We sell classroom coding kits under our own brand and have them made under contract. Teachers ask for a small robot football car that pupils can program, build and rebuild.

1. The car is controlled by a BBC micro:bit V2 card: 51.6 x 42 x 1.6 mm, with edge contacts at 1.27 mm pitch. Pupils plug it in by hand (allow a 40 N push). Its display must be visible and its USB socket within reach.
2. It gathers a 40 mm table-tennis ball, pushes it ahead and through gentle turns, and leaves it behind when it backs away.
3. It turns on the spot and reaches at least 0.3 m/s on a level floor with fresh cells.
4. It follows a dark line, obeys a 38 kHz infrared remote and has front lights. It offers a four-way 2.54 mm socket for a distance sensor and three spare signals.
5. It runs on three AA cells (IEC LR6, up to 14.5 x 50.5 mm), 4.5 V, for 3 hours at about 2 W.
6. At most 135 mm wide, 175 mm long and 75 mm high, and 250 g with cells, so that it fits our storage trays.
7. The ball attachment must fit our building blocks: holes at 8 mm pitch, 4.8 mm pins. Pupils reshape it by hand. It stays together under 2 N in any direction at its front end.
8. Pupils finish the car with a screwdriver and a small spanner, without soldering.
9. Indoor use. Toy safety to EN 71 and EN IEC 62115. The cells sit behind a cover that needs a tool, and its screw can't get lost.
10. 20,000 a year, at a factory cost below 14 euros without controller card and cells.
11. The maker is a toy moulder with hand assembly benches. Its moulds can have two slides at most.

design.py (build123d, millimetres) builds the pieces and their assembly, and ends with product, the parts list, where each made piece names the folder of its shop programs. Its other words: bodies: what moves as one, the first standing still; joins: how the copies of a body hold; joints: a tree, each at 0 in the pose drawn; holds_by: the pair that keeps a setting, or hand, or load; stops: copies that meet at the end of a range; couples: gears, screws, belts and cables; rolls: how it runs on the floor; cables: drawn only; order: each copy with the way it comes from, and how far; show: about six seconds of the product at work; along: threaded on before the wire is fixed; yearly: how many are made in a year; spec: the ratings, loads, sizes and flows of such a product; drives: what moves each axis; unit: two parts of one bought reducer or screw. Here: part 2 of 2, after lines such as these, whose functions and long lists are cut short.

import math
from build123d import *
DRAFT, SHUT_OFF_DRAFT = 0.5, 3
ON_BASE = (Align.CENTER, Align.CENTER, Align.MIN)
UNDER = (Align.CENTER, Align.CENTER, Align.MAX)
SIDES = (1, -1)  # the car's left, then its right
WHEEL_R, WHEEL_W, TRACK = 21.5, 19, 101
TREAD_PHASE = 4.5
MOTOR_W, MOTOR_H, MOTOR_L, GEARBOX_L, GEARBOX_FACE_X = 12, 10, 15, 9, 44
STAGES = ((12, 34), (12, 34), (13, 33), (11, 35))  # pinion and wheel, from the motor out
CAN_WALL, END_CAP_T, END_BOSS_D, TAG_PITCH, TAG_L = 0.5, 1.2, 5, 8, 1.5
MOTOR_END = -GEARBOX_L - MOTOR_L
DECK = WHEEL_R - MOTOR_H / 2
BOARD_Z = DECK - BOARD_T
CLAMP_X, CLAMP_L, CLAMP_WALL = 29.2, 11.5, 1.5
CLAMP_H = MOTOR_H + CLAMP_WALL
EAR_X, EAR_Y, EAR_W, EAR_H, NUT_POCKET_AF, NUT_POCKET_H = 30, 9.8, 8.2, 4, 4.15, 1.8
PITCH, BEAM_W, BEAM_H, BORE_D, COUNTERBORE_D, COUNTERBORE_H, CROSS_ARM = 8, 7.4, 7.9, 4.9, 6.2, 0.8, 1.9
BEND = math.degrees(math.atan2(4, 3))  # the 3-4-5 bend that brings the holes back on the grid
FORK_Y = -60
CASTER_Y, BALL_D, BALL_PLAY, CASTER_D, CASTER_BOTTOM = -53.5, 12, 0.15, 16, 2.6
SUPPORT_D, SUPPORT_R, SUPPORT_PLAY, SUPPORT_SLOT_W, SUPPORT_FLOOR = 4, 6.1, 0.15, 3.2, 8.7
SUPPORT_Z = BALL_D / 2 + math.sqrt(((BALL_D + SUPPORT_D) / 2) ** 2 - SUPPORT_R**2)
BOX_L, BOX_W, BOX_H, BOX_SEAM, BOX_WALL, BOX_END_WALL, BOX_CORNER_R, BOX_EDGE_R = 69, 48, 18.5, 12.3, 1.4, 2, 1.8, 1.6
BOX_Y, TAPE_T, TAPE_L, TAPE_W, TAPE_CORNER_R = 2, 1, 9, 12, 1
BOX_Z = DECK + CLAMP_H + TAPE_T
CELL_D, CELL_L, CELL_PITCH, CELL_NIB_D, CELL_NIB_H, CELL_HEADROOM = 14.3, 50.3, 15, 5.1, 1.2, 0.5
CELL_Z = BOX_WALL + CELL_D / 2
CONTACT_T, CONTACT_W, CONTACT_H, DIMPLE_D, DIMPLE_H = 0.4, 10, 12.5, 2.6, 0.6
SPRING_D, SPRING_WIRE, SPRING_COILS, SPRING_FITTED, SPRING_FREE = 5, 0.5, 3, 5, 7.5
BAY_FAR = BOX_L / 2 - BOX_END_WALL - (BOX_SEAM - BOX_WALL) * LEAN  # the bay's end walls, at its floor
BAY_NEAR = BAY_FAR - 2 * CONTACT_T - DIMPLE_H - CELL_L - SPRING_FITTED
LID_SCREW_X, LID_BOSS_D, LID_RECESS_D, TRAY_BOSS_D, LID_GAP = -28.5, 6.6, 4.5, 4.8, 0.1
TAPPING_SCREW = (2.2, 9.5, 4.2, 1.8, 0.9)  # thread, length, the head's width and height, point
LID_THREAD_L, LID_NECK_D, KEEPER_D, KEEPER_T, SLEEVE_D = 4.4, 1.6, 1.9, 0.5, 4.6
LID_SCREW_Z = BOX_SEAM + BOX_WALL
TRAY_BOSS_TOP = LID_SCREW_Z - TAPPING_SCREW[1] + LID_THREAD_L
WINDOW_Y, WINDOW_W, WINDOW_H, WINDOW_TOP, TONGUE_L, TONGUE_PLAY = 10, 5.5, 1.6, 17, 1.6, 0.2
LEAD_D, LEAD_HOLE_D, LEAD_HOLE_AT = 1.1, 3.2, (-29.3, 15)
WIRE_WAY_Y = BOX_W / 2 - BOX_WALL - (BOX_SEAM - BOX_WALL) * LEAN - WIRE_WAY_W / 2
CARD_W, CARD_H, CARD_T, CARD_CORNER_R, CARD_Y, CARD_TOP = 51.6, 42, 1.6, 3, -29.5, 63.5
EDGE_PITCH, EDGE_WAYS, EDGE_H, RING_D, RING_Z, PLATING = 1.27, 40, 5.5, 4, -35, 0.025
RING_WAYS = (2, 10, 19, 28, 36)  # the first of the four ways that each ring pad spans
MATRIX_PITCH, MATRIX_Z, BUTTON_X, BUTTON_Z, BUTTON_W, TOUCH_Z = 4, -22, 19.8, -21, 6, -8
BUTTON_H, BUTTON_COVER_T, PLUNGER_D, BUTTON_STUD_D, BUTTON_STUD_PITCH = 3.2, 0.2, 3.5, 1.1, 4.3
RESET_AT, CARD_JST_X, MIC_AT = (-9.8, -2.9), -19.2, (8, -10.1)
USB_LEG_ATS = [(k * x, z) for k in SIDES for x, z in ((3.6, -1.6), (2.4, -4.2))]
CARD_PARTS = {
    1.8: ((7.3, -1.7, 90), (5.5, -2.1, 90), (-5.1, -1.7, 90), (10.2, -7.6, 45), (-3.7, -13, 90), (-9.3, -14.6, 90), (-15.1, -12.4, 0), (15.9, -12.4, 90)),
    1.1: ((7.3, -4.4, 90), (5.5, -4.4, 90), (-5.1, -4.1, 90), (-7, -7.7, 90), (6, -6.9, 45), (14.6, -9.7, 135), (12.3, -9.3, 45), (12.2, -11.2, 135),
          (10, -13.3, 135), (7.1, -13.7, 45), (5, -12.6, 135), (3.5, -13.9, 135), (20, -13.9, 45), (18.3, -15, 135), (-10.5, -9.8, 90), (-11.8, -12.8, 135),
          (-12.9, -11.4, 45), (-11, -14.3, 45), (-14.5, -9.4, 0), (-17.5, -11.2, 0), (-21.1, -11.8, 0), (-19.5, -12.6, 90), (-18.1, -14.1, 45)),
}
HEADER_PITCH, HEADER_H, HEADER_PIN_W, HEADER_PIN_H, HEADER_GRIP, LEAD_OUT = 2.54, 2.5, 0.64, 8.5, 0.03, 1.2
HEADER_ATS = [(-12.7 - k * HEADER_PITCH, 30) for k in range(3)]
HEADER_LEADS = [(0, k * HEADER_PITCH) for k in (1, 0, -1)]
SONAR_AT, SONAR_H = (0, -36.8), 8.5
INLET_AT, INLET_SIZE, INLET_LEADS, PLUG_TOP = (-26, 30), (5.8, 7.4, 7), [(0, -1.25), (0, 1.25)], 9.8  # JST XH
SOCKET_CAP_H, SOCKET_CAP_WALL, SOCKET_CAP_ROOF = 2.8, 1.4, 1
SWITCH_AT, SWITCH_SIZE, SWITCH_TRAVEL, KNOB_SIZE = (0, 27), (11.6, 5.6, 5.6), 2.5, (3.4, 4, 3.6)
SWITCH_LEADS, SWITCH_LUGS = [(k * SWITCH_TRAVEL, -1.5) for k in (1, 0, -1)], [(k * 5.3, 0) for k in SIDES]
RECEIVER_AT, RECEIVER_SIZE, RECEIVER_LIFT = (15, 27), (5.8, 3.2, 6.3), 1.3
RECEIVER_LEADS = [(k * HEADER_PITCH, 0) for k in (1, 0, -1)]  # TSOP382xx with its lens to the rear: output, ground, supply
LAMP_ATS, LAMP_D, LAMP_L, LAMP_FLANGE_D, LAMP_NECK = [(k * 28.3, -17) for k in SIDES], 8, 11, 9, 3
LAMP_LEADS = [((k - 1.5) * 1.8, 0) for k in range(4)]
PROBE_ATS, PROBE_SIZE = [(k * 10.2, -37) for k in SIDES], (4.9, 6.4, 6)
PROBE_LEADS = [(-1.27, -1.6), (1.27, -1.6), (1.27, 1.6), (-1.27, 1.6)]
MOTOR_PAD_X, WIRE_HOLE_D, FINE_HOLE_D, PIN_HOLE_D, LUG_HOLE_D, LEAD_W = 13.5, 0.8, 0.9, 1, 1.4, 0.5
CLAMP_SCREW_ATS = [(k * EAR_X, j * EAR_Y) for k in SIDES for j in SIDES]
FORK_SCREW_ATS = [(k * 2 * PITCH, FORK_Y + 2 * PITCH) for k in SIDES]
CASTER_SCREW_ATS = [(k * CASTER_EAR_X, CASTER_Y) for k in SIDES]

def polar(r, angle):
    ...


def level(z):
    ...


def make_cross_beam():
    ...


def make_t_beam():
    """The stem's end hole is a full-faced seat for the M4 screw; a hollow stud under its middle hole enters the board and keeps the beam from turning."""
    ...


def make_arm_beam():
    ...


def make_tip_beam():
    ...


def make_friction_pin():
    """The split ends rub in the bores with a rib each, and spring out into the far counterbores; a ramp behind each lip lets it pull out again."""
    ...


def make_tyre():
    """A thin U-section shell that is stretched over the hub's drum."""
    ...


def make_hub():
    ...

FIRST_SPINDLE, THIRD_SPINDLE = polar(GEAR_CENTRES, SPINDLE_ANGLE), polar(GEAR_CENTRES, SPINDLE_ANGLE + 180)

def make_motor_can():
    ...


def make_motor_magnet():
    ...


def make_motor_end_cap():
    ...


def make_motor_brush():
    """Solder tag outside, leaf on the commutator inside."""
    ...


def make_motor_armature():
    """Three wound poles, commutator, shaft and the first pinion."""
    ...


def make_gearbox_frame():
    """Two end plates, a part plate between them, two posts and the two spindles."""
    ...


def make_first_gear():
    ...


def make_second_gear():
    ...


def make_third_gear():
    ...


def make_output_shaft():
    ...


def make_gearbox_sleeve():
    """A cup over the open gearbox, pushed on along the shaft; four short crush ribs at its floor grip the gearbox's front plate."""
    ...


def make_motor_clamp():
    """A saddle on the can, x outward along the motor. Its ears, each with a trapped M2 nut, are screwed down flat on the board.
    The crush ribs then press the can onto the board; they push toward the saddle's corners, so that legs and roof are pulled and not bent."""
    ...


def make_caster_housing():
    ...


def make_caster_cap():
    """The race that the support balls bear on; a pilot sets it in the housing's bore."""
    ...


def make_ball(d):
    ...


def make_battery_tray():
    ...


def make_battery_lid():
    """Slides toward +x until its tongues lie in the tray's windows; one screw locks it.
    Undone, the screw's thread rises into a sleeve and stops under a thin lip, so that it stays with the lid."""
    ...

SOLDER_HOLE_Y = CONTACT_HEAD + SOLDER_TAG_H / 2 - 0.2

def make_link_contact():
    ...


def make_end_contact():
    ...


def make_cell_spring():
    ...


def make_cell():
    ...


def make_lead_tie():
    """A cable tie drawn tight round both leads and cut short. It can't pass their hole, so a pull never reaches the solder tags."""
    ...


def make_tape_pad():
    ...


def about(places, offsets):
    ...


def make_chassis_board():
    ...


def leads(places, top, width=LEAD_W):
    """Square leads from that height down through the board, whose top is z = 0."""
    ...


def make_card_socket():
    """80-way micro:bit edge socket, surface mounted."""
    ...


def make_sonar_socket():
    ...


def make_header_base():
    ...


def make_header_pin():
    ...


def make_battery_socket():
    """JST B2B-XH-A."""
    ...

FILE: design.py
def make_battery_plug():
    """JST XHP-2."""
    w, length, h = INLET_SIZE
    with BuildPart() as plug:
        with Locations((0, 0, PLUG_TOP)):
            Box(w - 1.56, length - 1.56, PLUG_TOP - 2, align=UNDER)
            Box(w - 1.2, length - 0.1, 0.9, align=UNDER)
            with Locations(*INLET_LEADS):
                Box(1.8, 1.8, 2, align=UNDER, mode=Mode.SUBTRACT)
            with Locations(*[(-w / 2 + 0.6, y * 1.4) for _, y in INLET_LEADS]):  # keys
                Box(0.8, 0.9, PLUG_TOP - 3.8, align=UNDER)
        with Locations(*INLET_LEADS):
            Box(HEADER_PIN_W, HEADER_PIN_W, h - 0.5, align=ON_BASE, mode=Mode.SUBTRACT)
    return plug.part


def make_socket_cap():
    """Glued under the board over the battery socket's pins, which are live whenever the plug is in."""
    w, length, _ = INLET_SIZE
    with BuildPart() as cap:
        with BuildSketch():
            RectangleRounded(w, length, 1)
        extrude(amount=SOCKET_CAP_H, taper=DRAFT)
        fillet(cap.edges().group_by(Axis.Z)[-1], 0.5)
        with BuildSketch():
            Rectangle(w - 2 * SOCKET_CAP_WALL, length - 2 * SOCKET_CAP_WALL)
        extrude(amount=SOCKET_CAP_H - SOCKET_CAP_ROOF, taper=DRAFT, mode=Mode.SUBTRACT)
    return cap.part


def make_switch_case():
    (w, deep, h), (knob_w, _, knob_h) = SWITCH_SIZE, KNOB_SIZE
    pins, lugs = leads(SWITCH_LEADS, 0.4, 0.6), leads(SWITCH_LUGS, 0.4, 0.8)
    with BuildPart() as case:
        Box(w, deep, h, align=ON_BASE)
        fillet(case.edges().filter_by(Axis.Z), 0.3)
        with Locations((0, deep / 2, h / 2)):
            Box(knob_w + SWITCH_TRAVEL, 1, knob_h + 0.1, mode=Mode.SUBTRACT)
        with Locations((0, deep / 2 - 1.6, h / 2)):
            Box(w - 0.8, 2.4, h - 1, mode=Mode.SUBTRACT)
        add([pins, lugs])
    return case.part


def make_switch_slider():
    (w, deep, h), (knob_w, knob_l, knob_h) = SWITCH_SIZE, KNOB_SIZE
    with BuildPart() as slider:
        with Locations((0, deep / 2 - 1.6, h / 2)):
            Box(w - 1 - SWITCH_TRAVEL, 2.3, h - 1.1)
        with Locations((0, deep / 2 + knob_l / 2 - 0.5, h / 2)):
            Box(knob_w, knob_l + 1, knob_h)
        with Locations((0, deep / 2 + knob_l, h / 2)):
            with GridLocations(0.65, 0, 4, 1):
                Box(0.3, 0.5, knob_h, mode=Mode.SUBTRACT)
    return slider.part


def make_receiver():
    (w, deep, h), pins = RECEIVER_SIZE, leads(RECEIVER_LEADS, RECEIVER_LIFT + 1)
    with BuildPart() as receiver:
        with Locations((0, 0, RECEIVER_LIFT)):
            Box(w, deep, h, align=ON_BASE)
        with Locations((0, deep / 2, RECEIVER_LIFT + h * 0.6)):
            Sphere(2.2)
        add(pins)
    return receiver.part


def make_lamp():
    """8 mm lamp lying against the board's underside; its four leads are bent into the board behind it."""
    axis_z = LAMP_FLANGE_D / 2
    pins = leads(LAMP_LEADS, axis_z + LEAD_W / 2)
    with BuildPart() as lamp:
        with BuildSketch(Plane.XZ.offset(LAMP_NECK)):
            with Locations((0, axis_z)):
                Circle(LAMP_D / 2)
        extrude(amount=LAMP_L)
        fillet(lamp.edges().group_by(Axis.Y)[0], LAMP_D / 2 - 0.05)
        with BuildSketch(Plane.XZ.offset(LAMP_NECK)):
            with Locations((0, axis_z)):
                Circle(LAMP_FLANGE_D / 2)
        extrude(amount=1.5)
        with Locations(*[(x, -LAMP_NECK / 2, axis_z) for x, _ in LAMP_LEADS]):
            Box(LEAD_W, LAMP_NECK, LEAD_W)
        add(pins)
    return lamp.part


def make_line_probe():
    """Infrared emitter and phototransistor side by side in a black hood."""
    (w, length, h), pins = PROBE_SIZE, leads(PROBE_LEADS, 1)
    with BuildPart() as probe:
        Box(w, length, h, align=ON_BASE)
        with Locations((0, 0, h)):
            with GridLocations(0, length / 2, 1, 2):
                Cylinder(1.3, 1.5, align=UNDER, mode=Mode.SUBTRACT)
                with Locations((0, 0, -1.5)):
                    Sphere(1.2)
        add(pins)
    return probe.part


# ---------------------------------------------------------------- controller card (origin in the middle of its top edge, display toward -y)

CARD_FRONT, CARD_BACK = Plane.XZ.offset(CARD_T / 2), Plane.XZ.offset(-CARD_T / 2)


def way_x(way):
    return (way - (EDGE_WAYS + 1) / 2) * EDGE_PITCH


RING_XS = [way_x(way + 1.5) for way in RING_WAYS]
FINGER_XS = [way_x(way) for way in range(1, EDGE_WAYS + 1) if not any(0 <= way - first < 4 for first in RING_WAYS)]


def make_card_board():
    with BuildPart() as card:
        with BuildSketch(Plane.XZ) as outline:
            Rectangle(CARD_W, CARD_H, align=(Align.CENTER, Align.MAX))
            fillet(outline.vertices().group_by(Axis.Y)[-1], CARD_CORNER_R)
            chamfer(outline.vertices().group_by(Axis.Y)[0], 0.5)
            with Locations(*[(x, RING_Z) for x in RING_XS]):
                Circle(RING_D / 2, mode=Mode.SUBTRACT)
            with Locations(*[(k * (CARD_W / 2 - 1.7), BUTTON_Z) for k in SIDES], MIC_AT):
                Circle(0.5, mode=Mode.SUBTRACT)
        extrude(amount=CARD_T / 2, both=True)
    return card.part


def make_card_gold():
    """Edge contacts, ring pads, touch pad, antenna and test pads."""
    with BuildPart() as gold:
        for face, way in ((CARD_FRONT, 1), (CARD_BACK, -1)):
            with BuildSketch(face):
                with Locations(*[(x, 0.5 - CARD_H) for x in FINGER_XS]):
                    Rectangle(0.9, EDGE_H - 0.5, align=(Align.CENTER, Align.MIN))
                with Locations(*[(x, RING_Z) for x in RING_XS]):
                    Rectangle(4 * EDGE_PITCH - 0.37, RING_Z + CARD_H - 0.5, align=(Align.CENTER, Align.MAX))
                    Circle(RING_D / 2 + 0.5)
                    Circle(RING_D / 2, mode=Mode.SUBTRACT)
            extrude(amount=way * PLATING)
        with BuildSketch(CARD_FRONT):
            with Locations((0, TOUCH_Z)):
                SlotOverall(8.8, 5)
                SlotOverall(6.7, 2.9, mode=Mode.SUBTRACT)
                with GridLocations(3.8, 0, 2, 1):
                    Circle(0.5)
        extrude(amount=2 * PLATING)
        with BuildSketch(CARD_FRONT):
            with Locations(MIC_AT):
                Circle(0.7)
                Circle(0.5, mode=Mode.SUBTRACT)
        extrude(amount=2 * PLATING)
        with BuildSketch(CARD_BACK):
            with Locations(Location((18.6, -6.3), -45)):
                with GridLocations(2.4, 0, 5, 1):
                    Rectangle(0.5, 3.4)
                with Locations(*[((k - 1.5) * 2.4, 1.45 * (-1) ** (k + 1)) for k in range(4)]):
                    Rectangle(2.4, 0.5)
                for x, width in ((4.8, 0.5), (6.4, 0.9)):  # feed and ground leg
                    with Locations((x, 1.7)):
                        Rectangle(width, 5.2, align=(Align.CENTER, Align.MAX))
                with Locations((5.6, 1.45)):
                    Rectangle(1.6, 0.5)
            with Locations((-2.7, -7.2), (-5.6, -10.1), (-6.9, -9.8), (-22.8, -10.3)):  # test pads
                Circle(0.5)
            with Locations((-24.5, -15.5)):
                SlotOverall(4, 1.5, rotation=90)
        extrude(amount=-2 * PLATING)
    return gold.part


def make_card_display():
    with BuildPart() as display:
        with BuildSketch(CARD_FRONT):
            with Locations((0, MATRIX_Z)):
                with GridLocations(MATRIX_PITCH, MATRIX_PITCH, 5, 5):
                    Rectangle(0.9, 2.1)
        extrude(amount=0.6)
    return display.part


def make_card_button():
    """6 mm tact switch standing on z = 0."""
    with BuildPart() as button:
        Box(BUTTON_W, BUTTON_W, BUTTON_H - BUTTON_COVER_T, align=ON_BASE)
        fillet(button.edges().filter_by(Axis.Z), 0.4)
        Cylinder(PLUNGER_D / 2, BUTTON_H + 1.1, align=ON_BASE)
        with GridLocations(BUTTON_STUD_PITCH, BUTTON_STUD_PITCH, 2, 2):
            Cylinder(BUTTON_STUD_D / 2, BUTTON_H + 0.5, align=ON_BASE)
    return button.part


def make_card_button_cover():
    """The steel plate that the switch's four studs hold down."""
    with BuildPart() as cover:
        with BuildSketch(level(BUTTON_H)):
            RectangleRounded(BUTTON_W, BUTTON_W, 0.4)
            Circle(PLUNGER_D / 2 + 0.1, mode=Mode.SUBTRACT)
            with GridLocations(BUTTON_STUD_PITCH, BUTTON_STUD_PITCH, 2, 2):
                Circle(BUTTON_STUD_D / 2, mode=Mode.SUBTRACT)
        extrude(amount=-BUTTON_COVER_T)
    return cover.part


def make_card_usb():
    """Micro-B receptacle, mouth up, with flared lips and two latch windows."""
    with BuildPart() as usb:
        with Locations((0, CARD_T / 2 + 1.25, 1.3)):
            Box(7.5, 2.5, 6.3, align=UNDER)
            chamfer(usb.edges().filter_by(Axis.Z).group_by(Axis.Y)[0], 0.6)
            Box(6.6, 1.7, 4, align=UNDER, mode=Mode.SUBTRACT)
        with Locations((0, CARD_T / 2 + 1.5, 0.5)):
            Box(5, 0.5, 3.5, align=UNDER)
        with Locations(*[(k * 2.45, CARD_T / 2 + 2.5, -0.1) for k in SIDES]):
            Box(0.7, 1, 1.6, align=UNDER, mode=Mode.SUBTRACT)
        with BuildSketch(Plane.XZ.offset(-CARD_T / 2 - 1.6)):
            for k in SIDES:
                with Locations(Location((k * 3.7, 0.9), -k * 35)):
                    Rectangle(0.25, 0.9)
        extrude(amount=0.7, both=True)
        with Locations(Pos(0, CARD_T / 2 + 2.45, 0.9) * Rot(-35, 0, 0)):
            Box(6.2, 0.25, 0.9)
    return usb.part


def make_card_battery_socket():
    """JST PH, left empty."""
    with BuildPart() as socket:
        with Locations((CARD_JST_X, CARD_T / 2 + 2.6, -0.2)):
            Box(8, 5.2, 6, align=UNDER)
            Box(5.4, 3.6, 4.8, align=UNDER, mode=Mode.SUBTRACT)
            with Locations((-1.9, 2.6, -1.8), (1.9, 2.6, -1.8)):
                Box(1, 0.8, 4.2, align=UNDER, mode=Mode.SUBTRACT)
            with Locations((-3.5, -1.3, -6), (3.5, -1.3, -6)):
                Box(1, 2.6, 1.6, align=UNDER)
    return socket.part


def make_card_chips():
    """Speaker, processor, interface chip and motion sensor on the back."""
    with BuildPart() as chips:
        for at, side, high in (((0, -21), 9, 2.8), ((13.6, -16.8), 7, 0.9), ((-15.5, -17.5), 5, 0.9), ((16.7, -27.7), 2, 1)):
            with BuildSketch(CARD_BACK):
                with Locations(at):
                    Rectangle(side, side, rotation=45)
            extrude(amount=-high)
    return chips.part


def make_card_microphone():
    with BuildPart() as can:
        with BuildSketch(CARD_BACK):
            with Locations(MIC_AT):
                RectangleRounded(3.6, 2.7, 0.3, rotation=45)
        extrude(amount=-1.1)
        chamfer(can.edges().group_by(Axis.Y)[-1], 0.2)
    return can.part


def make_card_small_parts():
    with BuildPart() as parts:
        for length, places in CARD_PARTS.items():
            with BuildSketch(CARD_BACK):
                with Locations(*[Location((x, z), angle) for x, z, angle in places]):
                    Rectangle(length, length / 2)
            extrude(amount=-length / 2.5)
    return parts.part


def make_card_solder():
    """The soldered legs of the buttons and sockets."""
    with BuildPart() as solder:
        with BuildSketch(CARD_FRONT):
            with Locations(*[(k * BUTTON_X, BUTTON_Z) for k in SIDES]):
                with GridLocations(4.5, BUTTON_W + 1.2, 2, 2):
                    Rectangle(1.2, 1.2)
            with Locations(*USB_LEG_ATS):
                Circle(0.5)
        extrude(amount=0.4)
        with BuildSketch(CARD_BACK):
            with Locations(RESET_AT):
                with GridLocations(BUTTON_W + 1, 4.5, 2, 2):
                    Rectangle(1, 1)
            with Locations((CARD_JST_X, -7.7)):
                with GridLocations(2, 0, 2, 1):
                    Rectangle(0.7, 3)
            with Locations((0, -5.4)):
                with GridLocations(0.65, 0, 5, 1):
                    Rectangle(0.3, 0.8)
        extrude(amount=-0.4)
    return solder.part


# ---------------------------------------------------------------- fasteners

def make_pan_screw(d, length, head_d, head_h, point=0.0):
    with BuildPart() as screw:
        Cylinder(head_d / 2, head_h, align=ON_BASE)
        fillet(screw.edges().group_by(Axis.Z)[-1], head_h * 0.55)
        Cylinder(d / 2, length, align=UNDER)
        chamfer(screw.edges().group_by(Axis.Z)[0], point or d / 9)
        with BuildSketch(level(head_h)):
            Rectangle(head_d * 0.55, d / 4)
            Rectangle(d / 4, head_d * 0.55)
        extrude(amount=-head_h * 0.6, mode=Mode.SUBTRACT)
    return screw.part


def make_lid_screw():
    """Captive screw: it is driven through the lid's lip once, and its neck then runs free there."""
    plain, (d, length, *_) = make_pan_screw(*TAPPING_SCREW), TAPPING_SCREW
    with BuildPart() as screw:
        add(plain)
        with BuildSketch():
            Circle(d)
            Circle(LID_NECK_D / 2, mode=Mode.SUBTRACT)
        extrude(amount=LID_THREAD_L - length, mode=Mode.SUBTRACT)
    return screw.part


def make_nut(d, across_flats, height):
    with BuildPart() as nut:
        Cylinder(across_flats * 0.58, height, align=ON_BASE)
        chamfer(nut.edges().filter_by(GeomType.CIRCLE), across_flats * 0.07)
        with BuildSketch():
            RegularPolygon(across_flats / 2, 6, major_radius=False)
            Circle(d / 2, mode=Mode.SUBTRACT)
        extrude(amount=height, mode=Mode.INTERSECT)
    return nut.part


# ---------------------------------------------------------------- places

def outward(side, x):
    """On the axle, z outward and y up."""
    return Plane((side * x, 0, WHEEL_R), x_dir=(0, side, 0), z_dir=(side, 0, 0)).location


def in_fork(side, layer, at, angle=0):
    """A bent beam in its layer; the one on the right is the same beam turned over."""
    place = Pos(side * at.X, FORK_Y + at.Y, DECK + layer * BEAM_H) * Rot(0, 0, side * angle)
    return place if side > 0 else place * Pos(0, 0, BEAM_H) * Rot(0, 180, 0)


def in_bay(end, y, lift=0.0):
    """Against the bay's far (+1) or near (-1) wall at the cells' height, z toward the cells."""
    x = (BAY_FAR if end > 0 else BAY_NEAR) - end * lift
    return Plane((x, BOX_Y + y, BOX_Z + CELL_Z), x_dir=(0, -end, 0), z_dir=(-end, 0, 0)).location


def on_deck(at, lift=0.0):
    return Pos(*at, DECK + lift)


def under_deck(at):
    return Pos(*at, BOARD_Z) * Rot(0, 180, 0)


def along_arm(holes):
    return Vector(4 * PITCH, 0) + Vector(*polar(holes * PITCH, -BEND))


MOTORS = [outward(side, GEARBOX_FACE_X) for side in SIDES]
WHEELS = [outward(side, TRACK / 2) for side in SIDES]
BOX, CARD, CASTER = Pos(0, BOX_Y, BOX_Z), Pos(0, CARD_Y, CARD_TOP), Pos(0, CASTER_Y, 0)
CELL_SEATS = [(1, -CELL_PITCH), (-1, 0), (1, CELL_PITCH)]  # the wall that each cell's spring stands on, and its row
PIN_SEATS = [
    *[(side * k * PITCH, 0, 1) for side in SIDES for k in (2, 3)],
    *[(side * along_arm(k).X, along_arm(k).Y, 1) for side in SIDES for k in (1, 2)],
    *[(side * 4 * PITCH, 0, 2) for side in SIDES],
]
BUTTONS = [*[Pos(k * BUTTON_X, -CARD_T / 2, BUTTON_Z) * Rot(90, 0, 0) for k in SIDES], Pos(RESET_AT[0], CARD_T / 2, RESET_AT[1]) * Rot(0, 90, 0) * Rot(-90, 0, 0)]

if __name__ == "__main__":
    can, magnet, end_cap, brush, armature = make_motor_can(), make_motor_magnet(), make_motor_end_cap(), make_motor_brush(), make_motor_armature()
    frame, first_gear, second_gear, third_gear, shaft = make_gearbox_frame(), make_first_gear(), make_second_gear(), make_third_gear(), make_output_shaft()
    clamp, hub, tyre, pin = make_motor_clamp(), make_hub(), make_tyre(), make_friction_pin()
    sleeve = make_gearbox_sleeve()
    t_beam, arm_beam, tip_beam = make_t_beam(), make_arm_beam(), make_tip_beam()
    link, terminal, spring, cell, tape = make_link_contact(), make_end_contact(), make_cell_spring(), make_cell(), make_tape_pad()
    header, header_pin, lamp, probe, button = make_header_base(), make_header_pin(), make_lamp(), make_line_probe(), make_card_button()
    m2_screw, m2_nut, m4_screw, m4_nut = make_pan_screw(2, 6, 4, 1.6), make_nut(2, 4, 1.6), make_pan_screw(4, 14, 8, 3.1), make_nut(4, 7, 3.2)
    tapping_screw, support_ball = make_pan_screw(*TAPPING_SCREW), make_ball(SUPPORT_D)
    button_cover = make_card_button_cover()
    assembly = Compound(children=[
        Pos(0, 0, BOARD_Z) * make_chassis_board(),  # Chassis board-1
        on_deck((0, CARD_Y)) * make_card_socket(),  # Card socket-1
        on_deck(SONAR_AT) * make_sonar_socket(),  # Sonar socket-1
        on_deck(HEADER_ATS[0]) * header,  # Signal header-1
        on_deck(HEADER_ATS[1]) * header,  # Supply header-1
        on_deck(HEADER_ATS[2]) * header,  # Ground header-1
        *[on_deck(at) * header_pin for at in about(HEADER_ATS, HEADER_LEADS)],  # Header pin
        on_deck(INLET_AT) * make_battery_socket(),  # Battery socket-1
        on_deck(INLET_AT) * make_battery_plug(),  # Battery plug-1
        under_deck(INLET_AT) * make_socket_cap(),  # Socket cap-1
        on_deck(SWITCH_AT) * make_switch_case(),  # Power switch-1
        on_deck(SWITCH_AT) * Pos(-SWITCH_TRAVEL / 2, 0, 0) * make_switch_slider(),  # Switch slider-1
        on_deck(RECEIVER_AT) * make_receiver(),  # Infrared receiver-1
        *[under_deck(at) * lamp for at in LAMP_ATS],  # Head lamp
        *[under_deck(at) * probe for at in PROBE_ATS],  # Line sensor
        *[place * can for place in MOTORS],  # Motor can
        *[place * Rot(0, 0, turn) * magnet for place in MOTORS for turn in (0, 180)],  # Motor magnet
        *[place * end_cap for place in MOTORS],  # Motor end cap
        *[place * Rot(0, 0, turn) * brush for place in MOTORS for turn in (0, 180)],  # Motor brush
        *[place * armature for place in MOTORS],  # Motor rotor
        *[place * frame for place in MOTORS],  # Gearbox frame
        *[place * Pos(*FIRST_SPINDLE) * first_gear for place in MOTORS],  # First gear
        *[place * second_gear for place in MOTORS],  # Second gear
        *[place * Pos(*THIRD_SPINDLE) * third_gear for place in MOTORS],  # Third gear
        *[place * shaft for place in MOTORS],  # Output shaft
        *[place * sleeve for place in MOTORS],  # Gearbox sleeve
        *[Rot(0, 0, turn) * on_deck((CLAMP_X, 0)) * clamp for turn in (0, 180)],  # Motor clamp
        *[under_deck(at) * m2_screw for at in CLAMP_SCREW_ATS],  # Clamp screw
        *[on_deck(at, EAR_H - NUT_POCKET_H) * m2_nut for at in CLAMP_SCREW_ATS],  # Clamp nut
        *[place * hub for place in WHEELS],  # Wheel hub
        *[place * Rot(0, 0, side * TREAD_PHASE) * tyre for side, place in zip(SIDES, WHEELS)],  # Tyre
        CASTER * make_caster_housing(),  # Caster housing-1
        CASTER * make_caster_cap(),  # Caster cap-1
        CASTER * Pos(0, 0, BALL_D / 2) * make_ball(BALL_D),  # Caster ball-1
        *[CASTER * Pos(*polar(SUPPORT_R, 45 + 90 * k), SUPPORT_Z) * support_ball for k in range(4)],  # Support ball
        *[on_deck(at) * tapping_screw for at in CASTER_SCREW_ATS],  # Caster screw
        CARD * make_card_board(),  # Controller card-1
        CARD * make_card_gold(),  # Card contacts-1
        CARD * make_card_display(),  # Card display-1
        *[CARD * place * button for place in BUTTONS],  # Card button
        *[CARD * place * button_cover for place in BUTTONS],  # Card button cover
        CARD * make_card_usb(),  # Card USB socket-1
        CARD * make_card_battery_socket(),  # Card battery socket-1
        CARD * make_card_chips(),  # Card chips-1
        CARD * make_card_microphone(),  # Card microphone-1
        CARD * make_card_small_parts(),  # Card small parts-1
        CARD * make_card_solder(),  # Card solder-1
        *[on_deck((side * (CLAMP_X - 1), 0), CLAMP_H) * tape for side in SIDES],  # Tape pad
        BOX * make_battery_tray(),  # Battery tray-1
        BOX * make_battery_lid(),  # Battery lid-1
        BOX * Pos(LID_SCREW_X, 0, LID_SCREW_Z) * make_lid_screw(),  # Lid screw-1
        BOX * Pos(*LEAD_HOLE_AT, BOX_WALL) * make_lead_tie(),  # Lead tie-1
        *[in_bay(end, -end * CELL_PITCH / 2) * link for end in SIDES],  # Link contact
        *[in_bay(end, end * CELL_PITCH) * terminal for end in SIDES],  # End contact
        *[in_bay(end, y, CONTACT_T) * spring for end, y in CELL_SEATS],  # Cell spring
        *[in_bay(end, y, CONTACT_T + SPRING_FITTED) * cell for end, y in CELL_SEATS],  # Cell
        *[on_deck((side * 2 * PITCH, FORK_Y)) * t_beam for side in SIDES],  # T beam
        *[on_deck(at, BEAM_H) * m4_screw for at in FORK_SCREW_ATS],  # Fork screw
        *[under_deck(at) * Rot(0, 0, 30) * m4_nut for at in FORK_SCREW_ATS],  # Fork nut
        *[in_fork(side, 1, along_arm(0)) * arm_beam for side in SIDES],  # Arm beam
        *[in_fork(side, 0, along_arm(3), -BEND) * tip_beam for side in SIDES],  # Tip beam
        on_deck((0, FORK_Y), 2 * BEAM_H) * make_cross_beam(),  # Cross beam-1
        *[on_deck((x, FORK_Y + y), layer * BEAM_H) * pin for x, y, layer in PIN_SEATS],  # Friction pin
    ])


def copies(name, count):
    return [f"{name}-{k + 1}" for k in range(count)]


def made(folder, material, finish):
    return {"folder": folder, "material": material, "finish": finish}


def bought(name, material, finish, grams):
    return {"bought": name, "material": material, "finish": finish, "grams": grams}


def spot(place, *at):
    return list((place * Pos(*at)).position)


GEARMOTOR = "N20 brushed DC motor with 65:1 spur gearbox, 4.5 V 0.5 W, 0.4 A stalled"
MICROBIT = "BBC micro:bit V2 controller, 3.3 V, Bluetooth"
HEADER = "pin header 3 x 3, 2.54 mm"
SWITCH = "right-angle slide switch SPDT, 2 A"
SIDE_NAMES = ("left", "right")
# Each spindle of a gearbox from the output back: its body, its piece, where it stands
TRAIN = (("wheel", "Output shaft", (0, 0)), ("third gear", "Third gear", THIRD_SPINDLE), ("second gear", "Second gear", (0, 0)),
         ("first gear", "First gear", FIRST_SPINDLE), ("rotor", "Motor rotor", (0, 0)))
UP, DOWN = [0, 0, 1], [0, 0, -1]


def gearmotor(n):
    return [f"{name}-{n}" for name in ("Motor can", "Motor end cap", "Gearbox frame", *(piece for _, piece, _ in TRAIN))] + [
        f"{name}-{2 * n - k}" for name in ("Motor magnet", "Motor brush") for k in (1, 0)]


def lead(colour, *points):
    return {"d": LEAD_D, "finish": f"{colour} plastic", "through": [["chassis", list(at), list(way)] for at, way in points]}


def motor_lead(side, end):
    tag_x, y = side * (GEARBOX_FACE_X + MOTOR_END - TAG_L + 0.3), end * TAG_PITCH / 2
    return lead("red" if end == side else "black", ((tag_x, y, WHEEL_R), (-side, 0, 0)), ((side * MOTOR_PAD_X, y, DECK), DOWN))


def battery_lead(colour, k, inside):
    """From a solder tag along the points inside the box, down through its floor, round under its rear edge and into the plug."""
    x, y = LEAD_HOLE_AT[0] - 0.6 * k, BOX_Y + LEAD_HOLE_AT[1]
    plug_y = INLET_AT[1] + k * INLET_LEADS[0][1]
    return lead(colour, *inside, ((x, y, BOX_Z + 4), DOWN), ((x, y, BOX_Z - 0.2), DOWN), ((x + 4, y, BOX_Z - 4.2 - 0.6 * k), (1, 0, 0)),
                ((-9, y, BOX_Z - 3.5 - 0.6 * k), (1, 0, 0)), ((-3.5, (y + plug_y) / 2, BOX_Z - 2.5 - 0.6 * k), (0, 1, 0)),
                ((-9, plug_y, BOX_Z - 1.5), (-1, 0, 0.1)), ((INLET_AT[0] + 4, plug_y, DECK + PLUG_TOP + 2.6), (-1, 0, 0)),
                ((INLET_AT[0], plug_y, DECK + PLUG_TOP - 1.5), DOWN))


TAG_Z = BOX_Z + CELL_Z + SOLDER_HOLE_Y
WAY_Y, WAY_Z = BOX_Y + WIRE_WAY_Y - 0.05, BOX_Z + BOX_WALL + LEAD_D / 2 + 0.05  # the black lead lies in its channel on the tray's floor
PASSAGE_X = (LID_SCREW_X - TRAY_BOSS_D / 2 - BOX_L / 2 + BOX_WALL) / 2  # the red one passes behind the screw boss, below the lid's sleeve
PASSAGE_Z, LEAD_BEND_R = BOX_Z + TRAY_BOSS_TOP - 1.5, 3.4

product = {
    "name": "Micro:bit football robot car",
    "yearly": 20000,
    "pieces": {
        "Chassis board": made("chassis_board", "FR4", "black plastic"),
        "Motor clamp": made("motor_clamp", "ABS", "white plastic"),
        "Gearbox sleeve": made("gearbox_sleeve", "ABS", "black plastic"),
        "Socket cap": made("socket_cap", "ABS", "black plastic"),
        "Wheel hub": made("wheel_hub", "ABS", "white plastic"),
        "Tyre": made("tyre", "rubber NR", "black rubber"),
        "Caster housing": made("caster_housing", "acetal (POM)", "white plastic"),
        "Caster cap": made("caster_cap", "acetal (POM)", "white plastic"),
        "Battery tray": made("battery_tray", "ABS", "black plastic"),
        "Battery lid": made("battery_lid", "ABS", "black plastic"),
        "Link contact": made("link_contact", "brass C260", "nickel"),
        "End contact": made("end_contact", "brass C260", "nickel"),
        "Cell spring": made("cell_spring", "spring steel", "nickel"),
        "Tape pad": made("tape_pad", "foam", "white foam"),
        "T beam": made("t_beam", "ABS", "black plastic"),
        "Arm beam": made("arm_beam", "ABS", "#f8f1e6 plastic"),
        "Tip beam": made("tip_beam", "ABS", "#f8f1e6 plastic"),
        "Cross beam": made("cross_beam", "ABS", "#0f6fb8 plastic"),
        "Friction pin": made("friction_pin", "acetal (POM)", "black plastic"),
        "Motor can": bought(GEARMOTOR, "steel", "zinc steel", 2.5),
        "Motor magnet": bought(GEARMOTOR, "ferrite", "dark grey paint", 0.6),
        "Motor end cap": bought(GEARMOTOR, "PA6", "black plastic", 0.2),
        "Motor brush": bought(GEARMOTOR, "phosphor bronze", "nickel", 0.03),
        "Motor rotor": bought(GEARMOTOR, "steel", "copper", 2),
        "Gearbox frame": bought(GEARMOTOR, "brass", "brass", 2.8),
        "First gear": bought(GEARMOTOR, "steel", "steel", 0.2),
        "Second gear": bought(GEARMOTOR, "steel", "steel", 0.15),
        "Third gear": bought(GEARMOTOR, "steel", "steel", 0.15),
        "Output shaft": bought(GEARMOTOR, "steel", "steel", 0.8),
        "Controller card": bought(MICROBIT, "FR4", "black paint", 6.8),
        "Card contacts": bought(MICROBIT, "copper", "gold", 0.15),
        "Card display": bought(MICROBIT, "epoxy", "#efe6cf plastic", 0.05),
        "Card button": bought(MICROBIT, "PA6", "black plastic", 0.26),
        "Card button cover": bought(MICROBIT, "stainless steel", "#454a5a paint", 0.035),
        "Card USB socket": bought(MICROBIT, "stainless steel", "nickel", 0.4),
        "Card battery socket": bought(MICROBIT, "PA6", "#ecdcc0 plastic", 0.3),
        "Card chips": bought(MICROBIT, "epoxy", "dark grey plastic", 0.8),
        "Card microphone": bought(MICROBIT, "brass", "gold", 0.05),
        "Card small parts": bought(MICROBIT, "ceramic", "#cfc3ab plastic", 0.08),
        "Card solder": bought(MICROBIT, "tin", "nickel", 0.07),
        "Card socket": bought("micro:bit edge connector socket, 80 ways, 1.27 mm, upright", "PA6", "black plastic", 5),
        "Sonar socket": bought("socket strip 1 x 4, 2.54 mm", "PA6", "black plastic", 0.4),
        "Signal header": bought(HEADER, "PA6", "#1f8fdc plastic", 0.06),

        "Supply header": bought(HEADER, "PA6", "#e8434f plastic", 0.06),
        "Ground header": bought(HEADER, "PA6", "black plastic", 0.06),
        "Header pin": bought(HEADER, "brass", "gold", 0.04),
        "Battery socket": bought("JST B2B-XH-A socket, 3 A", "PA6", "white plastic", 0.3),
        "Battery plug": bought("JST XHP-2 plug, 3 A", "PA6", "white plastic", 0.25),
        "Power switch": bought(SWITCH, "steel", "nickel", 0.7),
        "Switch slider": bought(SWITCH, "PA6", "black plastic", 0.15),
        "Infrared receiver": bought("infrared receiver TSOP38238, 38 kHz", "epoxy", "black plastic", 0.3),
        "Head lamp": bought("8 mm addressable RGB LED WS2812D, 5 V 0.2 W", "epoxy", "clear", 0.65),
        "Line sensor": bought("reflective infrared sensor ITR20001", "epoxy", "black plastic", 0.3),
        "Lead tie": bought("cable tie 2.5 mm, cut short", "PA6", "black plastic", 0.1),
        "Caster ball": bought("nylon ball 12 mm", "PA6", "#dcd8d2 plastic", 1),
        "Support ball": {"bought": "BALL 4"},
        "Cell": {"bought": "CELL AA", "grams": 23},
        "Clamp screw": {"bought": "ISO7045 M2x6"},
        "Clamp nut": {"bought": "ISO4032 M2"},
        "Fork screw": {"bought": "ISO7045 M4x14"},
        "Fork nut": {"bought": "ISO4032 M4"},
        "Caster screw": {"bought": "TAPPING 2.2x9.5"},
        "Lid screw": {**bought("captive pan-head tapping screw 2.2 x 9.5, necked", "steel", "blackened steel", 0.35),
                      "threads": [{"male": True, "d": TAPPING_SCREW[0], "pitch": -1, "from": [0, 0, LID_THREAD_L - TAPPING_SCREW[1]], "to": [0, 0, -TAPPING_SCREW[1]]}]},
    },
    "bodies": {
        "chassis": ["Chassis board-1"],  # with the caster's support balls, which roll in their pockets, and the card's buttons, which have travel
        **{f"{side} {body}": [f"{piece}-{n}"] + ([f"Wheel hub-{n}", f"Tyre-{n}"] if body == "wheel" else [])
           for n, side in enumerate(SIDE_NAMES, 1) for body, piece, _ in TRAIN},
        "caster ball": ["Caster ball-1"],
        "slider": ["Switch slider-1"],
    },
    "joins": [
        *[[part, "Chassis board-1", "solder"] for part in ("Card socket-1", "Sonar socket-1", "Battery socket-1", "Power switch-1", "Infrared receiver-1",
                                                           *copies("Header pin", 9), *copies("Head lamp", 2), *copies("Line sensor", 2))],
        *[[f"Header pin-{3 * n + k}", f"{row} header-1", "press"] for n, row in enumerate(("Signal", "Supply", "Ground")) for k in (1, 2, 3)],
        ["Socket cap-1", "Chassis board-1", "glue"],
        ["Battery plug-1", "Battery socket-1", "press"],  # a friction latch that pulls out by hand
        ["Controller card-1", "Card socket-1", "press"],  # gripped by the socket's contact springs, and pulls out by hand
        *[join for n in (1, 2) for join in (
            [f"Gearbox sleeve-{n}", f"Gearbox frame-{n}", "press"],
            [f"Wheel hub-{n}", f"Output shaft-{n}", "press"], [f"Tyre-{n}", f"Wheel hub-{n}", "press"],  # the tyre is stretched on
            [f"Tape pad-{n}", f"Motor clamp-{n}", "glue"], [f"Tape pad-{n}", "Battery tray-1", "glue"],  # the user tapes the loaded box onto the clamps
            [f"Link contact-{n}", "Battery tray-1", "press"], [f"End contact-{n}", "Battery tray-1", "press"])],
        *[[f"Cell spring-{n}", plate, "solder"] for n, plate in enumerate(("Link contact-1", "Link contact-2", "End contact-1"), 1)],
        # The pins are meant to cam out, at some 25 N each, so that the fork comes apart by hand
        *[[f"Friction pin-{first + 2 * n + k}", f"{beam_name}-{n + 1}", "snap"]
          for first, lower in ((1, "T beam"), (5, "Tip beam")) for n in (0, 1) for k in (0, 1) for beam_name in (lower, "Arm beam")],
        *[[f"Friction pin-{8 + n}", other, "snap"] for n in (1, 2) for other in (f"Arm beam-{n}", "Cross beam-1")],
    ],
    "joints": [
        *[{"name": f"{side} {body}", "type": "hinge", "on": "chassis", "moves": f"{side} {body}", "at": spot(place, *at, -3), "axis": [1, 0, 0]}
          for side, place in zip(SIDE_NAMES, MOTORS) for body, _, at in TRAIN],
        {"name": "caster", "type": "ball", "on": "chassis", "moves": "caster ball", "at": [0, CASTER_Y, BALL_D / 2], "axis": [1, 0, 0]},
        {"name": "power switch", "type": "slide", "on": "chassis", "moves": "slider", "at": [*SWITCH_AT, DECK + SWITCH_SIZE[2] / 2], "axis": [1, 0, 0],
         "range": [0, SWITCH_TRAVEL], "holds_by": ["Switch slider-1", "Power switch-1"]},
    ],
    "stops": [{"joint": "power switch", "at": at, "between": ["Switch slider-1", "Power switch-1"]} for at in (0, SWITCH_TRAVEL)],
    "couples": [{"follows": f"{side} {fast[0]}", "drive": f"{side} {slow[0]}", "ratio": -wheel / pinion, "between": [f"{fast[1]}-{n}", f"{slow[1]}-{n}"], "unit": True}
                for n, side in enumerate(SIDE_NAMES, 1) for slow, fast, (pinion, wheel) in zip(TRAIN, TRAIN[1:], STAGES[::-1])],
    # Torques and speed are estimates for this gearmotor at 4.5 V; the speed is that with no load.
    "drives": [{"joint": f"{side} wheel", "by": [f"Motor can-{n}", f"Output shaft-{n}"], "rated": 0.015, "peak": 0.055, "speed": 1200, "brake": False}
               for n, side in enumerate(SIDE_NAMES, 1)],
    "rolls": {"along": [0, -1, 0], "wheels": [["left wheel", "Tyre-1"], ["right wheel", "Tyre-2"], ["caster.turn", "Caster ball-1"]]},
    # Supply: three LR6 cells, 4.5 V, 1.2 A at most, by the red and black leads to the XH plug (3 A), then fuse (1.5 A), power switch (2 A) and a
    #   P-channel transistor against reversed cells. The switch is the stop: it cuts both drives.
    # Motor rail, 4.5 V: DRV8847 (1 A a bridge); each motor (0.4 A stalled) has a red and a black lead to its bridge. The head lamps (P8)
    #   hang on this rail too. The card sets the bridges by P13 to P16. There are no brakes or encoders.
    # Logic rail, 3.3 V, 0.6 A at most, from an AP2112K behind a diode, so that the card's USB can't feed the motors: card, line sensors (P0, P1),
    #   infrared receiver (P11), sonar socket (P9, P12) and headers (P2, P19, P20), all by board tracks.
    "cables": [
        *[motor_lead(side, end) for side in SIDES for end in SIDES],
        battery_lead("red", 1, [((BAY_NEAR, BOX_Y - CELL_PITCH, TAG_Z), (-1, 0, 0)), ((LEAD_HOLE_AT[0], BOX_Y - CELL_PITCH + 2, TAG_Z - 3.5), (-0.5, 0.6, -1)),
                                ((PASSAGE_X, BOX_Y - 4, PASSAGE_Z), (0, 1, 0)), ((PASSAGE_X, BOX_Y + 4, PASSAGE_Z), (0, 1, 0)),
                                ((PASSAGE_X + 1, BOX_Y + LEAD_HOLE_AT[1] - LEAD_BEND_R, PASSAGE_Z + 0.5), (0.3, 1, 0))]),
        battery_lead("black", -1, [((BAY_FAR - 0.9, BOX_Y + CELL_PITCH, TAG_Z), (0, 1, 0)), ((BAY_FAR - 0.9, WAY_Y - LEAD_BEND_R, TAG_Z), (0, 1, 0)),
                                   ((BAY_FAR - 0.9, WAY_Y, TAG_Z - LEAD_BEND_R), DOWN), ((BAY_FAR - 0.9, WAY_Y, WAY_Z + LEAD_BEND_R), DOWN),
                                   ((BAY_FAR - 0.9 - LEAD_BEND_R, WAY_Y, WAY_Z), (-1, 0, 0)), ((LEAD_HOLE_AT[0] + LEAD_BEND_R, WAY_Y, WAY_Z), (-1, 0, 0)),
                                   ((LEAD_HOLE_AT[0], WAY_Y, WAY_Z + LEAD_BEND_R + 1), UP),
                                   ((LEAD_HOLE_AT[0] + 0.3, WAY_Y - LEAD_BEND_R, WAY_Z + 2 * LEAD_BEND_R + 1), (0, -1, 0))]),
    ],
    "order": [
        {"put": ["Chassis board-1"]},
        {"put": ["Card socket-1", "Sonar socket-1", "Battery socket-1", "Infrared receiver-1"], "from": UP, "travel": 15},
        {"put": ["Power switch-1", "Switch slider-1"], "from": UP, "travel": 15},
        {"put": ["Signal header-1", "Supply header-1", "Ground header-1", *copies("Header pin", 9)], "from": UP, "travel": 15},
        {"put": [*copies("Line sensor", 2), *copies("Head lamp", 2)], "from": DOWN, "travel": 15},
        {"put": ["Socket cap-1"], "from": DOWN, "travel": 10},
        {"group": "caster", "steps": [
            {"put": ["Caster housing-1"]},
            {"put": ["Caster ball-1"], "from": UP, "travel": 20},
            {"put": copies("Support ball", 4), "from": UP, "travel": 10},
            {"put": ["Caster cap-1"], "from": UP, "travel": 10}]},
        {"put": ["@caster"], "from": DOWN, "travel": 20},
        {"put": copies("Caster screw", 2), "from": UP, "travel": 15},
        *[{"put": gearmotor(n), "from": UP, "travel": 20} for n in (1, 2)],
        {"put": copies("Motor clamp", 2), "from": UP, "travel": 20},
        {"put": copies("Clamp nut", 4), "from": UP, "travel": 15},
        {"put": copies("Clamp screw", 4), "from": DOWN, "travel": 15},
        *[step for n, side in enumerate(SIDES, 1) for step in (
            {"put": [f"Gearbox sleeve-{n}"], "from": [side, 0, 0], "travel": 20},
            {"group": f"wheel {n}", "steps": [{"put": [f"Wheel hub-{n}"]}, {"put": [f"Tyre-{n}"], "from": [side, 0, 0], "travel": 25}]},
            {"put": [f"@wheel {n}"], "from": [side, 0, 0], "travel": 20})],
        {"put": ["Controller card-1", "Card contacts-1", "Card display-1", *copies("Card button", 3), *copies("Card button cover", 3), "Card USB socket-1",
                 "Card battery socket-1", "Card chips-1", "Card microphone-1", "Card small parts-1", "Card solder-1"], "from": UP, "travel": 20},
        {"group": "battery box", "steps": [
            {"put": ["Battery tray-1"]},
            *[step for n, plate in enumerate(("Link contact-1", "Link contact-2", "End contact-1"), 1) for step in (
                {"group": f"contact {n}", "steps": [{"put": [plate]}, {"put": [f"Cell spring-{n}"], "from": [-CELL_SEATS[n - 1][0], 0, 0], "travel": 10}]},
                {"put": [f"@contact {n}"], "from": UP, "travel": 25})],
            {"put": ["End contact-2"], "from": UP, "travel": 25},
            {"put": ["Lead tie-1"], "from": UP, "travel": 20},
            {"put": copies("Cell", 3), "from": UP, "travel": 25},
            {"put": ["Battery lid-1"], "path": [[-TONGUE_L - 0.2, 0, 0], [0, 0, 15]]},
            {"put": ["Lid screw-1"], "from": UP, "travel": 15}]},
        {"put": copies("Tape pad", 2), "from": UP, "travel": 10},
        {"put": ["Battery plug-1"], "from": UP, "travel": 12},
        {"put": ["@battery box"], "from": UP, "travel": 40},
        {"put": copies("T beam", 2), "from": UP, "travel": 15},
        {"put": copies("Fork screw", 2), "from": UP, "travel": 20},
        {"put": copies("Fork nut", 2), "from": DOWN, "travel": 10},  # held by an open spanner from the board's front corner
        {"put": copies("Friction pin", 4), "from": UP, "travel": 15},
        *[step for n in (1, 2) for step in (
            {"group": f"arm {n}", "steps": [
                {"put": [f"Tip beam-{n}"]},
                {"put": [f"Friction pin-{2 * n + 3}", f"Friction pin-{2 * n + 4}"], "from": UP, "travel": 15},
                {"put": [f"Arm beam-{n}"], "from": UP, "travel": 15}]},
            {"put": [f"@arm {n}"], "from": UP, "travel": 25})],
        {"put": ["Friction pin-9", "Friction pin-10"], "from": UP, "travel": 15},
        {"put": ["Cross beam-1"], "from": UP, "travel": 15},
    ],
    "show": [
        {"move": {"power switch": SWITCH_TRAVEL}, "seconds": 0.6},
        {"light": True, "seconds": 0.4},
        {"move": {"roll": 160}, "seconds": 1.6},
        {"move": {"roll": 60}, "seconds": 1.2},
        {"move": {"roll": 300}, "seconds": 1.2},
        {"move": {"roll": 0}, "seconds": 1.6},
    ],
    "spec": {"grams": 215, "volts": 4.5, "watts": 2, "run_hours": 3, "size": [120, 155, 65]},
}
